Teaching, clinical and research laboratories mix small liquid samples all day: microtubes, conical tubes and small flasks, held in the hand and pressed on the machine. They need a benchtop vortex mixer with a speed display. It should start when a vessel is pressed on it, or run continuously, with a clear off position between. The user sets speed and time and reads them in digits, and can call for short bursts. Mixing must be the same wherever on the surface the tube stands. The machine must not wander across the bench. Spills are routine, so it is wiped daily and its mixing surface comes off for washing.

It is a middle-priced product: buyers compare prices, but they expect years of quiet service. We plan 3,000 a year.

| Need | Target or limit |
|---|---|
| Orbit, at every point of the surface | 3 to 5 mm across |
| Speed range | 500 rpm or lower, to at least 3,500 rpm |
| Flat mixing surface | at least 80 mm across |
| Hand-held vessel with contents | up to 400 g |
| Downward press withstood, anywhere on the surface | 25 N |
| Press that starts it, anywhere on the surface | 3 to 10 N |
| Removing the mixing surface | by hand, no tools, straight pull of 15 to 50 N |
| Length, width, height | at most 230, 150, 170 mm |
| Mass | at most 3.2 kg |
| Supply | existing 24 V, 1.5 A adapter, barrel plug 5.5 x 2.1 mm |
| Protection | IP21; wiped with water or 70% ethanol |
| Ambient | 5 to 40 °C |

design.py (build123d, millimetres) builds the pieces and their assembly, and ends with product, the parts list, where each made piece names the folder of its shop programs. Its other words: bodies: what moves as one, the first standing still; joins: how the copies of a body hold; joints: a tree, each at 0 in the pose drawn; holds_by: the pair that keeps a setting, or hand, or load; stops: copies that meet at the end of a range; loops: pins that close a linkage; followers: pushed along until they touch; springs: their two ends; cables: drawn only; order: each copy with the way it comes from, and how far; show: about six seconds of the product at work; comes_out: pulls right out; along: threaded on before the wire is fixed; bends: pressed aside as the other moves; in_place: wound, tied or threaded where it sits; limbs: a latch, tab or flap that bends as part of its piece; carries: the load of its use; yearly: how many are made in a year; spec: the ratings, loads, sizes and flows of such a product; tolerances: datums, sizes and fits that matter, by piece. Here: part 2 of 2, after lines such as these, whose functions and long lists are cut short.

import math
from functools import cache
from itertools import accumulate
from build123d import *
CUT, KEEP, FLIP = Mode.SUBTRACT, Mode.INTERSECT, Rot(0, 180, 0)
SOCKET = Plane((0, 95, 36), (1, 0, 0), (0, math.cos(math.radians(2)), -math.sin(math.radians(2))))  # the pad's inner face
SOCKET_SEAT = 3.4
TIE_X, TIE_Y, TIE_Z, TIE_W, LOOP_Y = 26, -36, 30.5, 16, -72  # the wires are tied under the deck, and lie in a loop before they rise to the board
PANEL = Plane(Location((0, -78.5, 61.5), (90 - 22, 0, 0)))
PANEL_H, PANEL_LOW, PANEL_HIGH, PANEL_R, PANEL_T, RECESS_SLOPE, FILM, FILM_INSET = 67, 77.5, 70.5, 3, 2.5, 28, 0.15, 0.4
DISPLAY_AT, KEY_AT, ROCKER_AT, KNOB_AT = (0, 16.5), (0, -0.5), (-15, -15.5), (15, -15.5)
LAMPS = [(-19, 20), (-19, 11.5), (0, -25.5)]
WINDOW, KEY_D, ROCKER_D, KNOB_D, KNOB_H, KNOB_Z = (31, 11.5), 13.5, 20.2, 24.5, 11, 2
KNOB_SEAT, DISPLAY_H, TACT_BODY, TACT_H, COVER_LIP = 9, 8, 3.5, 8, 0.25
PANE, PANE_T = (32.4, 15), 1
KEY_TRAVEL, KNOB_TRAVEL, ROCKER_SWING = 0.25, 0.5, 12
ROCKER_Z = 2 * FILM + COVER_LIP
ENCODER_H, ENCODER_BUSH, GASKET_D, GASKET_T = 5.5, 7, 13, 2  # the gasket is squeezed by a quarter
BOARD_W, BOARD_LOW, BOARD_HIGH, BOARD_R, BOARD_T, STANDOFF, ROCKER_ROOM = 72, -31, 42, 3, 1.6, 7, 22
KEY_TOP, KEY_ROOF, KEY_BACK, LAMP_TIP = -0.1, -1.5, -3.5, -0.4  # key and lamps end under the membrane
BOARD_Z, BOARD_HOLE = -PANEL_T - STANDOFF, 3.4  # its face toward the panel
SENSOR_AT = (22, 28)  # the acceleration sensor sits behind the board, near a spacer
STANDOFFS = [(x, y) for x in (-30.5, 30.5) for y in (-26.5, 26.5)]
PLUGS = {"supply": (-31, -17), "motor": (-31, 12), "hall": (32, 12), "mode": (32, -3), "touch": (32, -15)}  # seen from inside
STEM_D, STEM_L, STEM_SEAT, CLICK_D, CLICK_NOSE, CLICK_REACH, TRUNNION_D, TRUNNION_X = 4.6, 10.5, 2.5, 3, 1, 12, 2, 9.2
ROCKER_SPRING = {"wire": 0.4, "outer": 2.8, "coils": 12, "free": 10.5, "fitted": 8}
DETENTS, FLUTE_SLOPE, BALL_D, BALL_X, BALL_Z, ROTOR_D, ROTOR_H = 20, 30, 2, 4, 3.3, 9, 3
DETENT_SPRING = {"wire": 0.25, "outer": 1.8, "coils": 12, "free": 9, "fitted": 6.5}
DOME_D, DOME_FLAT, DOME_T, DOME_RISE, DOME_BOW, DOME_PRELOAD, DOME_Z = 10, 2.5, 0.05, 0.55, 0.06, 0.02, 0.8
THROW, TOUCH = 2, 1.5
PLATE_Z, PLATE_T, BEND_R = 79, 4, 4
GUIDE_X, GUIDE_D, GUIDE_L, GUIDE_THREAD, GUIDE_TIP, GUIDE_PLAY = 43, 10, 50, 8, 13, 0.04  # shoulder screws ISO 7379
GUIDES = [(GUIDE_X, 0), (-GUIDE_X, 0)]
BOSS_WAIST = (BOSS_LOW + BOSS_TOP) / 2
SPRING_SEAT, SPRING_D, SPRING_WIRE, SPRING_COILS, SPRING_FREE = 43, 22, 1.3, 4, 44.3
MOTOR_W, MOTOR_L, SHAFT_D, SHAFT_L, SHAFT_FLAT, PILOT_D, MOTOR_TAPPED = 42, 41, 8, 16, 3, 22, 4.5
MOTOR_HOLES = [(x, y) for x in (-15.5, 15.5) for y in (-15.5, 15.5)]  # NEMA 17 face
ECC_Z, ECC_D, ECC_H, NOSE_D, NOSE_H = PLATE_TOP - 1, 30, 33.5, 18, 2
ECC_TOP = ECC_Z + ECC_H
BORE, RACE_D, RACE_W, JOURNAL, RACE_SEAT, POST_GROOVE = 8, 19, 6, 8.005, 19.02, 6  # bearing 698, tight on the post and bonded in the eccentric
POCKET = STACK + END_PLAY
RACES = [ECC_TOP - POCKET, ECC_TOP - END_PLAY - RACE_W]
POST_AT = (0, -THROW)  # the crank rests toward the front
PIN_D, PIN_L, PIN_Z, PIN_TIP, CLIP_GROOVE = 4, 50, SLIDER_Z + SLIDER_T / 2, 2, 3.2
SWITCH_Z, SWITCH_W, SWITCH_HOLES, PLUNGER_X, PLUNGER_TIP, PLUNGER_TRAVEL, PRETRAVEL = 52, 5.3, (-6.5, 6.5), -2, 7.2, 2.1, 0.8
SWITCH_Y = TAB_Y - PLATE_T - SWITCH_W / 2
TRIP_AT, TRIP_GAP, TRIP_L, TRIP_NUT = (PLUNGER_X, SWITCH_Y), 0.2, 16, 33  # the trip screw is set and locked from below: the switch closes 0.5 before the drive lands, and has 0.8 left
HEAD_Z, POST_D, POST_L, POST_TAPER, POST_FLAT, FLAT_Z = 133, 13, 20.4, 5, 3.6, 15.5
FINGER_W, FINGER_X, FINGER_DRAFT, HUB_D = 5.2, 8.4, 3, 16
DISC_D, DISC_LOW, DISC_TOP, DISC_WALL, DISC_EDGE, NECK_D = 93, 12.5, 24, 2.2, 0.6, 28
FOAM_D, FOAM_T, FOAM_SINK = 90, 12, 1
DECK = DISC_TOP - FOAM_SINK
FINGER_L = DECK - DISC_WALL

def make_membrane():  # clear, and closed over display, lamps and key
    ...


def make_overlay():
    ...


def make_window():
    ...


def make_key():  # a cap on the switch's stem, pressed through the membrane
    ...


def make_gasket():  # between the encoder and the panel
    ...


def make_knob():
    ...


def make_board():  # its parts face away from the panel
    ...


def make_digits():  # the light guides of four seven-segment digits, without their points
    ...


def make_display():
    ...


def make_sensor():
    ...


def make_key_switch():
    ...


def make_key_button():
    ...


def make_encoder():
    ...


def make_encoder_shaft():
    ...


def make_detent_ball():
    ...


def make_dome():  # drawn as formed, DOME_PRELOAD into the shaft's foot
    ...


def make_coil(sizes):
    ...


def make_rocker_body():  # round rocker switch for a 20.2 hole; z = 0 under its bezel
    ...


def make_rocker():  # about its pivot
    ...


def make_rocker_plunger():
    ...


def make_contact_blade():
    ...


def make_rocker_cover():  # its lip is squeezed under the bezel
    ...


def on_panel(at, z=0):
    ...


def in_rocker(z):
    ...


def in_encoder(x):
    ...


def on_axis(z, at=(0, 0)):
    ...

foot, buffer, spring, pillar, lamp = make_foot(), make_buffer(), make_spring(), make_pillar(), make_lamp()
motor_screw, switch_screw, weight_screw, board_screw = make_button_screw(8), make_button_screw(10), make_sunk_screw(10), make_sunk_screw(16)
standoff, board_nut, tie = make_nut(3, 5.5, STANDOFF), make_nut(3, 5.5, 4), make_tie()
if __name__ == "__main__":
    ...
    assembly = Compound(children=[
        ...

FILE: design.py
        on_panel((0, 0), BOARD_Z) * FLIP * make_board(),  # Board-1
        on_panel(SENSOR_AT, BOARD_Z - BOARD_T) * FLIP * make_sensor(),  # Acceleration sensor-1
        *[on_panel(at, BOARD_Z) * standoff for at in STANDOFFS],  # Board spacer
        *[on_panel(at, BOARD_Z - BOARD_T) * FLIP * board_nut for at in STANDOFFS],  # Board nut
        *[on_panel(at, -0.09) * board_screw for at in STANDOFFS],  # Board screw, nylon patch
        on_panel(DISPLAY_AT, BOARD_Z) * make_display(),  # Display-1
        on_panel(DISPLAY_AT, BOARD_Z) * make_digits(),  # Display LED digits-1
        on_panel(LAMPS[0], BOARD_Z) * lamp,  # Speed LED-1
        on_panel(LAMPS[1], BOARD_Z) * lamp,  # Time LED-1
        on_panel(LAMPS[2], BOARD_Z) * lamp,  # Power LED-1
        on_panel(KEY_AT, BOARD_Z) * make_key_switch(),  # Key switch-1
        on_panel(KEY_AT, BOARD_Z) * make_key_button(),  # Key button-1
        on_panel(KEY_AT) * make_key(),  # Pulse key-1
        on_panel(KNOB_AT, BOARD_Z) * make_encoder(),  # Encoder-1
        on_panel(KNOB_AT, BOARD_Z) * make_encoder_shaft(),  # Encoder shaft-1
        *[in_encoder(way * BALL_X) * make_detent_ball() for way in (1, -1)],  # Detent ball
        in_encoder(-DETENT_SPRING["fitted"] / 2) * Rot(0, 90, 0) * make_coil(DETENT_SPRING),  # Detent spring-1
        on_panel(KNOB_AT, BOARD_Z + DOME_Z) * make_dome(),  # Encoder dome-1
        on_panel(KNOB_AT, BOARD_Z + ENCODER_H) * make_gasket(),  # Encoder gasket-1
        on_panel(KNOB_AT, KNOB_Z) * make_knob(),  # Knob-1
        on_panel(DISPLAY_AT, -PANE_T) * make_window(),  # Window-1
        on_panel((0, 0)) * make_membrane(),  # Membrane-1
        on_panel((0, 0), FILM) * make_overlay(),  # Overlay-1
        on_panel(ROCKER_AT, ROCKER_Z) * make_rocker_body(),  # Mode switch-1
        on_panel(ROCKER_AT, ROCKER_Z) * make_rocker(),  # Rocker-1
        on_panel(ROCKER_AT, ROCKER_Z) * make_rocker_plunger(),  # Rocker plunger-1
        in_rocker(STEM_SEAT) * FLIP * make_coil(ROCKER_SPRING),  # Rocker spring-1
        on_panel(ROCKER_AT, ROCKER_Z) * make_contact_blade(),  # Contact blade-1
        on_panel(ROCKER_AT, ROCKER_Z) * make_rocker_cover(),  # Rocker cover-1
    ])


def copies(name, count):
    return [f"{name}-{k + 1}" for k in range(count)]


def locked(name, count=1):
    return copies(f"{name}, thread lock", count)


def spot(place):
    return list(place.position)


def made(folder, material, finish, **more):
    return {"folder": folder, "material": material, "finish": finish, **more}


def bought(name, finish, **more):
    return {"bought": name, "finish": finish, **more}


def rating(spring):
    rate = 81500 * spring["wire"] ** 4 / (8 * (spring["outer"] - spring["wire"]) ** 3 * spring["coils"])
    return f"spring {rate:.2f} N/mm, free length {spring['free']}"


def thread(male, d, pitch, start, end):
    return {"male": male, "d": d, "pitch": pitch, "from": list(start), "to": list(end)}


def put(*names, way=(0, 0, 1), travel=30):
    return {"put": list(names), "from": list(way), "travel": travel}


def put_in(*names, reach=25):
    """Up into the shell from below, then forward against the panel."""
    return {"put": list(names), "path": [[reach * v for v in IN], [0, 0, -90]]}


def wire(colour, *through, d=1.4):
    return {"d": d, "finish": f"{colour} plastic", "through": [list(point) for point in through]}


def tied(x):
    """A wire's way through its tie, round the loop that lets the shell be lifted, and up through the front window."""
    return ("frame", [x, TIE_Y, TIE_Z], [0, -1, 0]), ("frame", [x, -56, 23], [0, -1, 0]), ("frame", [x, LOOP_Y, 26], [0, 0, 1]), ("frame", [x, -54, 32], [0, 1, 0.8])


def plug(name, along):
    """Where a wire enters one of the board's plugs."""
    x, y = PLUGS[name]
    return "frame", spot(on_panel((-x, y + along), BOARD_Z - BOARD_T - 6)), OUT


UP, DOWN, OUT, IN = [0, 0, 1], [0, 0, -1], list(PANEL.z_dir), list(-PANEL.z_dir)
MOTOR = "brushless DC motor 42 mm 24 V 26 W 4200 rpm with Hall sensors, shaft 8 in two 608 ball bearings"
MICROSWITCH, TACT, DISPLAY = "sealed long-stroke microswitch 30 V 0.1 A, 0.75 N, with leads", "tactile switch 6 x 6 x 8, 2.5 N", "LED display 2 V 0.3 W, four digits, common cathode, orange"
ENCODER = f"rotary encoder 11 mm, {DETENTS} detents, 15 N mm (ball {rating(DETENT_SPRING)}), with push switch 6 N and sealed, knurled split shaft"
ROCKER = f"round rocker switch 20 mm, on-off-on, 5 N (plunger {rating(ROCKER_SPRING)}), with splash cap"
FINGERS = {"right finger": 1, "left finger": -1}
BALLS = [("right ball", "Detent ball-1", 1), ("left ball", "Detent ball-2", -1)]
ON_BOARD = ["Acceleration sensor-1", "Display-1", "Speed LED-1", "Time LED-1", "Power LED-1", "Key switch-1", "Encoder-1"]
HEAD_LIFT, RIM_AT = POST_L, spot(on_axis(HEAD_Z + (DISC_LOW + DISC_TOP) / 2, (DISC_D / 2, -THROW)))
PAD_AT = spot(on_axis(HEAD_Z + DECK + FOAM_T, POST_AT))

product = {
    "name": "Digital vortex mixer",
    "yearly": 3000,
    "pieces": {
        "Base": made("base", "aluminium A380", "white paint"),
        "Shell": made("shell", "ABS", "white plastic"),
        "Ballast": made("ballast", "mild steel S235", "zinc steel"),
        "Foot": made("foot", "rubber NBR", "black rubber"),
        "Motor plate": made("motor_plate", "mild steel S235", "zinc steel"),
        "Buffer": made("buffer", "rubber NBR", "black rubber"),
        "Spring": made("spring", "stainless steel 304", "stainless steel"),
        "Eccentric": made("eccentric", "aluminium 6061-T6", "aluminium"),
        "Counterweight": made("counterweight", "mild steel S235", "zinc steel"),
        "Post": made("post", "stainless steel 303", "stainless steel"),
        "Slider": made("slider", "acetal (POM)", "white plastic"),
        "Boot": made("boot", "silicone", "black rubber", flexible=True),
        "Pillar": made("pillar", "stainless steel 303", "stainless steel"),
        "Disc carrier": made("disc_carrier", "PC-ABS", "#262626 plastic"),
        "Pad": made("pad", "foam", "#2b2b2b foam"),  # closed-cell neoprene
        "Membrane": made("membrane", "PET", "clear", flexible=True),
        "Encoder gasket": made("encoder_gasket", "foam", "black foam"),  # closed-cell EPDM
        "Overlay": made("overlay", "PET", "#06041e plastic"),
        "Window": made("window", "PC", "#181410 clear"),
        "Pulse key": made("pulse_key", "ABS", "white plastic"),
        "Knob": made("knob", "ABS", "#303030 plastic"),
        "Board": made("board", "FR4", "green"),  # the controller's firmware is left out
        "Insert": {"bought": "INSERT M4x8"},
        "Case screw, nylon patch": {"bought": "ISO7045 M4x20"},
        "Foot screw, thread lock": {"bought": "ISO7045 M4x12"},
        "Switch screw, thread lock": {"bought": "ISO7380 M3x10"},
        "Motor screw, thread lock": {"bought": "ISO7380 M3x8"},
        "Weight screw, thread lock": {"bought": "ISO10642 M3x10"},
        "Clamp screw, thread lock": {"bought": "ISO4762 M6x25"},
        "Cross pin": {"bought": "ISO2338 4x50"},
        "Trip screw": {"bought": "ISO4026 M4x16"},
        "Trip nut": {"bought": "ISO4032 M4"},
        "Board screw, nylon patch": {"bought": "ISO10642 M3x16"},
        "Board nut": {"bought": "ISO10511 M3"},
        "Post clip": {"bought": "DIN6799 6"},
        "Slider clip": {"bought": "DIN6799 3.2"},
        "Bearing outer ring": {"bought": "BEARING 698"},
        "Bearing inner ring": {"bought": "BEARING 698"},
        "Supply socket": {"bought": "JACK 5.5x2.1"},
        "Socket nut, thread lock": {"bought": "ISO4035 M8x1"},
        "Foot washer": bought("large washer ISO 7093 M4", "zinc steel", material="steel", grams=0.8),
        "Foot sleeve": bought("spacer sleeve 7 x 4.3 x 4", "zinc steel", material="steel", grams=0.8),
        "Cable tie": bought("cable tie 2.5 x 100", "white plastic", material="PA6", grams=0.2, flexible=True),  # drawn without its head
        "Boot tie": bought("cable tie 2.5 x 200", "white plastic", material="PA6", grams=0.5, flexible=True),  # drawn without its head
        "Spacer": bought("spacer sleeve 11 x 8.2 x 4", "zinc steel", material="steel", grams=1.3),
        "Board spacer": bought("hexagon spacer M3 x 7, tapped through", "nickel", material="brass", grams=1.2, threads=[thread(False, 3, 0.5, (0, 0, 0), (0, 0, STANDOFF))]),
        "Bush": bought("wrapped plain bush ISO 3547 10 x 12 x 10, PTFE lined", "zinc steel", material="PTFE-lined steel", grams=2.4),
        "Guide screw, thread lock": bought("shoulder screw ISO 7379 10 x 50, M8", "blackened steel", material="alloy steel", grams=45,
                                           threads=[thread(True, GUIDE_THREAD, 1.25, (0, 0, 0), (0, 0, -GUIDE_TIP))]),
        "Motor": bought(MOTOR, "blackened steel", grams=290, threads=[thread(False, 3, 0.5, (*at, 0), (*at, -MOTOR_TAPPED)) for at in MOTOR_HOLES]),
        "Motor shaft": bought(MOTOR, "steel", grams=22),
        "Touch switch": bought(MICROSWITCH, "black plastic", grams=2),
        "Touch plunger": bought(MICROSWITCH, "red plastic", grams=0.1),
        "Display": bought(DISPLAY, "#15150f plastic", grams=2),
        "Display LED digits": bought(DISPLAY, "#ff8410 plastic", grams=0.3),
        "Speed LED": bought("red indicator LED 3 mm 2 V 0.02 W, flat top, on a spacer", "#f02038 plastic", grams=0.2),
        "Time LED": bought("red indicator LED 3 mm 2 V 0.02 W, flat top, on a spacer, smoked", "#282020 plastic", grams=0.2),
        "Power LED": bought("green indicator LED 3 mm 2 V 0.02 W, flat top, on a spacer, smoked", "#202820 plastic", grams=0.2),
        "Key switch": bought(TACT, "black plastic", grams=0.3),
        "Key button": bought(TACT, "black plastic", grams=0.1),
        "Acceleration sensor": bought("three-axis acceleration sensor 3 x 3 x 1", "black plastic", grams=0.03),
        "Encoder": bought(ENCODER, "zinc steel", grams=3),
        "Encoder shaft": bought(ENCODER, "aluminium", grams=1.5),
        "Detent ball": bought(ENCODER, "steel", material="steel", grams=0.03),
        "Detent spring": bought(ENCODER, "steel", material="spring steel", grams=0.03),
        "Encoder dome": bought(ENCODER, "stainless steel", material="stainless spring steel 301", grams=0.03, flexible=True),
        "Mode switch": bought(ROCKER, "black plastic", material="PA6", grams=4),
        "Rocker": bought(ROCKER, "black plastic", material="PA6", grams=1),
        "Rocker plunger": bought(ROCKER, "white plastic", material="acetal (POM)", grams=0.06),
        "Rocker spring": bought(ROCKER, "steel", material="spring steel", grams=0.1),
        "Contact blade": bought(ROCKER, "silver", material="brass C260", grams=0.25),
        "Rocker cover": bought(ROCKER, "clear", material="silicone", grams=1),
    },
    "bodies": {
        "frame": ["Base-1"],
        "drive": ["Motor plate-1", "Motor-1", "Touch switch-1", *copies("Pillar", 2), *copies("Slider clip", 2), *locked("Guide screw", 2), "Buffer-3", "Buffer-4",
                  *locked("Motor screw", 4), *locked("Switch screw", 2)],
        "crank": ["Motor shaft-1", "Eccentric-1", "Counterweight-1", *copies("Bearing outer ring", 2), *locked("Clamp screw"), *locked("Weight screw", 2)],
        "post": ["Post-1", "Post clip-1", "Cross pin-1", "Spacer-1", *copies("Bearing inner ring", 2)],
        "slider": ["Slider-1"],
        "head": ["Disc carrier-1", "Pad-1"],
        "plunger": ["Touch plunger-1"],
        "knob": ["Knob-1", "Encoder shaft-1", "Detent spring-1"],
        **{name: [ball] for name, ball, _ in BALLS},
        "key": ["Pulse key-1", "Key button-1"],
        "rocker": ["Rocker-1", "Rocker spring-1"],
        "rocker plunger": ["Rocker plunger-1"],
    },
    "joins": [
        *[[insert, "Shell-1", "press"] for insert in copies("Insert", 4)],  # knurled and set with heat
        *[[bush, "Base-1", "press"] for bush in copies("Bush", 3)],
        *[[race, "Post-1", "press"] for race in copies("Bearing inner ring", 2)],
        *[[race, "Eccentric-1", "glue"] for race in copies("Bearing outer ring", 2)],  # retaining compound
        *[[name, "Board-1", "solder"] for name in ON_BOARD],
        ["Cross pin-1", "Post-1", "press"], ["Knob-1", "Encoder shaft-1", "press"], ["Pulse key-1", "Key button-1", "press"],
        ["Pad-1", "Disc carrier-1", "glue"], ["Membrane-1", "Shell-1", "glue"], ["Overlay-1", "Membrane-1", "glue"], ["Window-1", "Membrane-1", "glue"],
        ["Boot-1", "Shell-1", "press"], ["Boot tie-1", "Boot-1", "tie"],
        ["Mode switch-1", "Shell-1", "snap"], *[[tie, "Base-1", "tie"] for tie in copies("Cable tie", 2)],
    ],
    "joints": [
        {"name": "touch", "type": "slide", "on": "frame", "moves": "drive", "at": spot(on_axis(BOSS_WAIST, GUIDES[0])), "axis": DOWN, "range": [0, TOUCH]},
        {"name": "motor", "type": "hinge", "on": "drive", "moves": "crank", "at": spot(on_axis(PLATE_Z)), "axis": UP},
        {"name": "bearings", "type": "hinge", "on": "crank", "moves": "post", "at": spot(on_axis(ECC_TOP - POCKET / 2, POST_AT)), "axis": UP},
        {"name": "cross slide", "type": "slide", "on": "drive", "moves": "slider", "at": spot(on_axis(PIN_Z)), "axis": [1, 0, 0], "range": [-THROW, THROW]},
        {"name": "head", "type": "slide", "on": "post", "moves": "head", "at": spot(on_axis(HEAD_Z, POST_AT)), "axis": UP, "range": [0, HEAD_LIFT],
         "comes_out": True, "holds_by": ["right finger", "Post-1"]},  # the left finger holds alike
        {"name": "trip", "type": "slide", "on": "drive", "moves": "plunger", "at": spot(on_axis(SWITCH_Z - 4, TRIP_AT)), "axis": UP, "range": [0, PLUNGER_TRAVEL]},
        {"name": "knob", "type": "turn-slide", "on": "frame", "moves": "knob", "at": spot(on_panel(KNOB_AT)), "axis": IN, "range": {"slide": [0, KNOB_TRAVEL]},
         "holds_by": ["Detent ball-1", "Encoder-1"]},
        *[{"name": name, "type": "slide", "on": "knob", "moves": name, "at": spot(in_encoder(way * BALL_X)), "axis": [-way, 0, 0], "range": [0, 0.3]} for name, _, way in BALLS],
        {"name": "pulse", "type": "slide", "on": "frame", "moves": "key", "at": spot(on_panel(KEY_AT, BOARD_Z + TACT_BODY)), "axis": IN, "range": [0, KEY_TRAVEL],
         "holds_by": ["Key button-1", "Key switch-1"]},
        {"name": "mode", "type": "hinge", "on": "frame", "moves": "rocker", "at": spot(on_panel(ROCKER_AT, ROCKER_Z)), "axis": [-1, 0, 0], "range": [-ROCKER_SWING, ROCKER_SWING],
         "holds_by": ["Rocker plunger-1", "Contact blade-1"]},
        {"name": "click", "type": "slide", "on": "rocker", "moves": "rocker plunger", "at": spot(in_rocker(2 - STEM_L)), "axis": OUT, "range": [0, 0.6]},
    ],
    "stops": [
        {"joint": "touch", "at": 0, "between": ["Buffer-3", "Base-1"]},
        {"joint": "touch", "at": TOUCH, "between": ["Motor plate-1", "Buffer-1"]},
        {"joint": "head", "at": 0, "between": ["Disc carrier-1", "Post-1"]},
        {"joint": "pulse", "at": KEY_TRAVEL, "between": ["Key button-1", "Key switch-1"]},
        *[{"joint": "mode", "at": way * ROCKER_SWING, "between": ["Rocker-1", "Mode switch-1"]} for way in (1, -1)],
    ],
    "loops": [{"between": ["slider", "post"], "type": "slot", "at": spot(on_axis(PIN_Z, (0, y - THROW))), "axis": UP, "along": [0, 1, 0]} for y in (3 - PIN_L / 2, PIN_L / 2 - 3)],
    "limbs": [{"name": name, "of": "Disc carrier-1", "box": [[7.2 * way - 2.8, -FINGER_W / 2 - 0.5, 0.5], [7.2 * way + 2.8, FINGER_W / 2 + 0.5, FINGER_L - 0.2]],
               "at": spot(on_axis(HEAD_Z + FINGER_L - 0.2, (8 * way, -THROW))), "axis": [0, -way, 0], "range": [0, 3]} for name, way in FINGERS.items()],
    "followers": [{"joint": "trip", "between": ["Touch plunger-1", "Trip screw-1"], "toward": -1}, *[{"joint": name, "between": [name, "Post-1"], "toward": -1} for name in FINGERS],
                  {"joint": "click", "between": ["Rocker plunger-1", "Contact blade-1"], "toward": -1}, *[{"joint": name, "between": [ball, "Encoder-1"], "toward": -1} for name, ball, _ in BALLS]],
    "bends": [["Boot-1", "Post-1"], ["Boot-1", "Disc carrier-1"]],
    "springs": [{"copy": name, "from": ["frame", spot(on_axis(SPRING_SEAT, at))], "to": ["drive", spot(on_axis(PLATE_Z, at))]} for name, at in zip(copies("Spring", 2), GUIDES)] + [
        {"copy": "Rocker spring-1", "from": ["rocker", spot(in_rocker(STEM_SEAT))], "to": ["rocker plunger", spot(in_rocker(STEM_SEAT - ROCKER_SPRING["fitted"]))]},
        {"copy": "Detent spring-1", "from": ["left ball", spot(in_encoder(-DETENT_SPRING["fitted"] / 2))], "to": ["right ball", spot(in_encoder(DETENT_SPRING["fitted"] / 2))]}],
    "cables": [  # their plug housings are left off
        *[wire(colour, ("frame", list(SOCKET.from_local_coords((x, 0, SOCKET_SEAT - 13))), [0, -1, 0]), ("frame", [x + 8, 78, 26], [0.5, -0.6, -0.6]), ("frame", [x + 27, 52, 24], [0.2, -1, 0]),
               ("frame", [x + 28, 0, 24], [0, -1, 0]), *tied(TIE_X + 4 + x / 2), plug("supply", x * 0.625)) for colour, x in (("red", -2), ("black", 2))],
        *[wire(colour, ("drive", [x + 12, 4, PLATE_Z - MOTOR_L], DOWN), ("frame", [x + 14, -8, 26], [0.3, -1, 0]), *tied(TIE_X - 2 + x), ("frame", [x + 27, -46, 52], [0.2, 0, 1]), plug("motor", x * 1.25))
          for colour, x in (("yellow", -2), ("green", 0), ("blue", 2))],
        wire("grey", ("drive", [-12, 4, PLATE_Z - MOTOR_L], DOWN), ("frame", [-14, -8, 26], [-0.3, -1, 0]), *tied(-TIE_X), ("frame", [-27, -44, 50], [-0.2, 0, 1]), plug("hall", 0), d=3.5),  # five cores
        *[wire(colour, ("frame", spot(on_panel((ROCKER_AT[0], ROCKER_AT[1] + 7 * k), ROCKER_Z - 23)), IN), ("frame", spot(on_panel((-25, -9 + 4 * k), -29)), [-1, 0, 0]), plug("mode", 2 * k))
          for colour, k in (("white", -1), ("black", 0), ("brown", 1))],
        *[wire(colour, ("drive", spot(on_axis(SWITCH_Z + 1, (x, SWITCH_Y - SWITCH_W / 2))), [0, -1, 0]), ("frame", [x - 20, -28 + x, 42], [-1, 0, -0.2]),
               ("frame", [-36, -44, 41 + x], [0, -1, 0]), plug("touch", x)) for colour, x in (("orange", -1), ("black", 1))],
    ],
    "order": [
        {"group": "spindle", "steps": [
            put("Post-1"), put("Cross pin-1", way=(0, 1, 0), travel=40), put("Bearing outer ring-2", "Bearing inner ring-2", way=DOWN), put("Spacer-1", way=DOWN),
            put("Bearing outer ring-1", "Bearing inner ring-1", way=DOWN), put("Post clip-1", way=(-1, 0, 0))]},
        {"group": "eccentric", "steps": [put("Eccentric-1"), put("@spindle"), put("Counterweight-1", way=(0, 1, 0)), put(*locked("Weight screw", 2), travel=50)]},
        {"group": "drive", "steps": [
            put("Motor plate-1"), put("Touch switch-1", "Touch plunger-1", way=(0, -1, 0)), put(*locked("Switch screw", 2), way=(0, -1, 0)),
            put("Motor-1", "Motor shaft-1", way=DOWN, travel=40), put(*locked("Motor screw", 4)), put("@eccentric"), put(*locked("Clamp screw"), way=(0, -1, 0))]},
        {"group": "guides", "steps": [put(*locked("Guide screw", 2)), put("Buffer-3", "Buffer-4", travel=70)]},
        {"group": "board", "steps": [
            put("Board-1"), put("Acceleration sensor-1", way=IN), put("Display-1", "Display LED digits-1", way=OUT), put("Speed LED-1", "Time LED-1", "Power LED-1", way=OUT),
            put("Key switch-1", "Key button-1", way=OUT), put("Encoder-1", "Encoder shaft-1", *copies("Detent ball", 2), "Detent spring-1", "Encoder dome-1", way=OUT), put("Pulse key-1", "Encoder gasket-1", way=OUT)]},
        {"group": "shell", "steps": [
            put("Shell-1"), put(*copies("Insert", 4), way=DOWN), put("Boot-1", way=DOWN, travel=115), {"put": ["Boot tie-1"], "in_place": "tied"},
            put(*copies("Board screw, nylon patch", 4), way=OUT), put_in(*copies("Board spacer", 4)), put_in("@board"), put_in(*copies("Board nut", 4), reach=15),
            put("Window-1", way=OUT), put("Membrane-1", way=OUT), put("Overlay-1", way=OUT),
            put("Mode switch-1", "Rocker-1", "Rocker plunger-1", "Rocker spring-1", "Contact blade-1", "Rocker cover-1", way=OUT, travel=35), put("Knob-1", way=OUT)]},
        {"group": "ballast", "steps": [put("Ballast-1"), *[put(*copies(name, 4), way=DOWN) for name in ("Foot", "Foot sleeve", "Foot washer", "Foot screw, thread lock")]]},
        {"group": "head", "steps": [put("Disc carrier-1"), put("Pad-1")]},
        put("Base-1"), put("Supply socket-1", way=SOCKET.z_dir), {"put": locked("Socket nut"), "path": [list(SOCKET.z_dir * -11), [0, 0, 25]]},
        put("Bush-1", "Bush-3"), put("Bush-2", way=DOWN), put("Buffer-1", "Buffer-2"), put(*copies("Spring", 2), travel=45), put("@drive", travel=45), put("@guides", way=DOWN, travel=85),
        put(*copies("Pillar", 2), travel=75), put("Slider-1", travel=40), put(*copies("Slider clip", 2), way=(-1, 0, 0), travel=12), put("Trip screw-1", way=DOWN), put("Trip nut-1", way=DOWN),
        {"put": copies("Cable tie", 2), "in_place": "tied"}, put("@shell", travel=135),
        put("@ballast", way=DOWN), put(*copies("Case screw, nylon patch", 4), way=DOWN, travel=35), put("@head"),
    ],
    "show": [
        {"light": True, "seconds": 0.3}, {"move": {"knob.turn": 180}, "seconds": 0.8}, {"move": {"mode": ROCKER_SWING}, "seconds": 0.4},
        {"move": {"touch": TOUCH}, "seconds": 0.4}, {"move": {"motor": 3600}, "seconds": 3.6, "steady": True}, {"move": {"touch": 0}, "seconds": 0.5},
    ],
    "tolerances": {
        "Post": {"features": [{"at": [JOURNAL / 2, 0, RACES[1] + RACE_W / 2 - HEAD_Z], "size": "js6", "ra": 0.8}]},
        "Eccentric": {"features": [{"at": [THROW + RACE_SEAT / 2, 0, ECC_H - POCKET / 2], "size": "JS7", "position": 0.1, "ra": 0.8}]},
    },
    "carries": [{"on": ["Pad-1"], "newtons": 30}],
    "spec": {
        "size": [136, 205, 168], "grams": 2900, "volts": 24, "watts": 20, "ip": 21, "rpm": 4200, "range_c": [5, 40], "meets": ["water", "ethanol"], "wetted": [],
        "mates": [],  # pad and post follow no standard
        "loads": [{"on": "Pad-1", "newtons": 30, "way": DOWN, "at": PAD_AT}],
        "work": [{"drive": "touch", "by": "hand", "out": "trip", "travel": TOUCH - TRIP_GAP}],
        "acts": [
            {"act": "plug in the adapter", "mate": "barrel plug 5.5 x 2.1", "grip": "Supply socket-1", "at": list(SOCKET.from_local_coords((0, 0, SOCKET_SEAT + 2))), "hold": "Shell-1",
             "by": ["contact spring of the socket"], "curve": [[0, 0], [3, 8], [8, 6], [9, 15]], "source": "usual for the socket"},
            {"act": "snap the head on", "joint": "head", "from": HEAD_LIFT, "to": 0, "grip": "Disc carrier-1", "at": RIM_AT, "hold": "Shell-1",
             "by": list(FINGERS), "curve": [[HEAD_LIFT, 0], [10, 0], [0.5, 6], [0.3, -6], [0, 10]], "source": "worked"},
            {"act": "rock the mode switch", "joint": "mode", "from": 0, "to": ROCKER_SWING, "grip": "Rocker-1", "at": spot(on_panel((ROCKER_AT[0], ROCKER_AT[1] + 6), ROCKER_Z + 5)), "hold": "Shell-1",
             "by": ["Rocker spring-1", ["Rocker plunger-1", "Contact blade-1"]], "curve": [[0, 5], [3.4, 4.7], [6, 0], [7.5, -1.3], [11.8, -1.7], [ROCKER_SWING, 5]], "source": "worked"},  # the finger pushes through the soft cap
            {"act": "knob detent", "joint": "knob.turn", "from": 0, "to": 360 / DETENTS, "grip": "Knob-1", "at": spot(on_panel((KNOB_AT[0] + 11.5, KNOB_AT[1]), 7)), "hold": "Shell-1",
             "by": ["Detent spring-1", *[[ball, "Encoder-1"] for _, ball, _ in BALLS]], "curve": [[0, 14.5], [3.5, 13.5], [9, 2.5], [14.5, -6.5], [360 / DETENTS, -7]], "source": "worked"},
            {"act": "press the knob", "joint": "knob.slide", "from": 0, "to": KNOB_TRAVEL, "grip": "Knob-1", "at": spot(on_panel(KNOB_AT, KNOB_Z + KNOB_H + 0.5)), "hold": "Shell-1",
             "by": [["Encoder shaft-1", "Encoder dome-1"]], "curve": [[0, 2.8], [0.08, 6.5], [0.25, 5], [0.45, 4.3], [KNOB_TRAVEL, 6]], "source": "worked"},
            {"act": "key press", "joint": "pulse", "from": 0, "to": KEY_TRAVEL, "grip": "Pulse key-1", "at": spot(on_panel(KEY_AT, KEY_TOP)), "hold": "Shell-1",
             "by": ["membrane", "dome of the bought switch"], "curve": [[0, 0.3], [0.15, 3.3], [0.2, 2.3], [KEY_TRAVEL, 4.4]], "source": "worked"},  # the finger pushes through the membrane
            {"act": "press a tube on the pad", "joint": "touch", "from": 0, "to": TOUCH, "grip": "Pad-1", "at": PAD_AT, "hold": "Base-1",
             "by": copies("Spring", 2), "curve": [[0, 3.4], [TRIP_GAP, 3.8], [TRIP_GAP + PRETRAVEL, 5.9], [TOUCH, 6.8]], "source": "worked"},
            {"act": "pull the head off", "joint": "head", "from": 0, "to": HEAD_LIFT, "grip": "Disc carrier-1", "at": RIM_AT, "hold": "Shell-1",
             "by": list(FINGERS), "curve": [[0, 10], [0.45, 25], [1, 2.5], [10, 0.5], [HEAD_LIFT, 0.5]], "source": "worked"},
        ],
    },
}
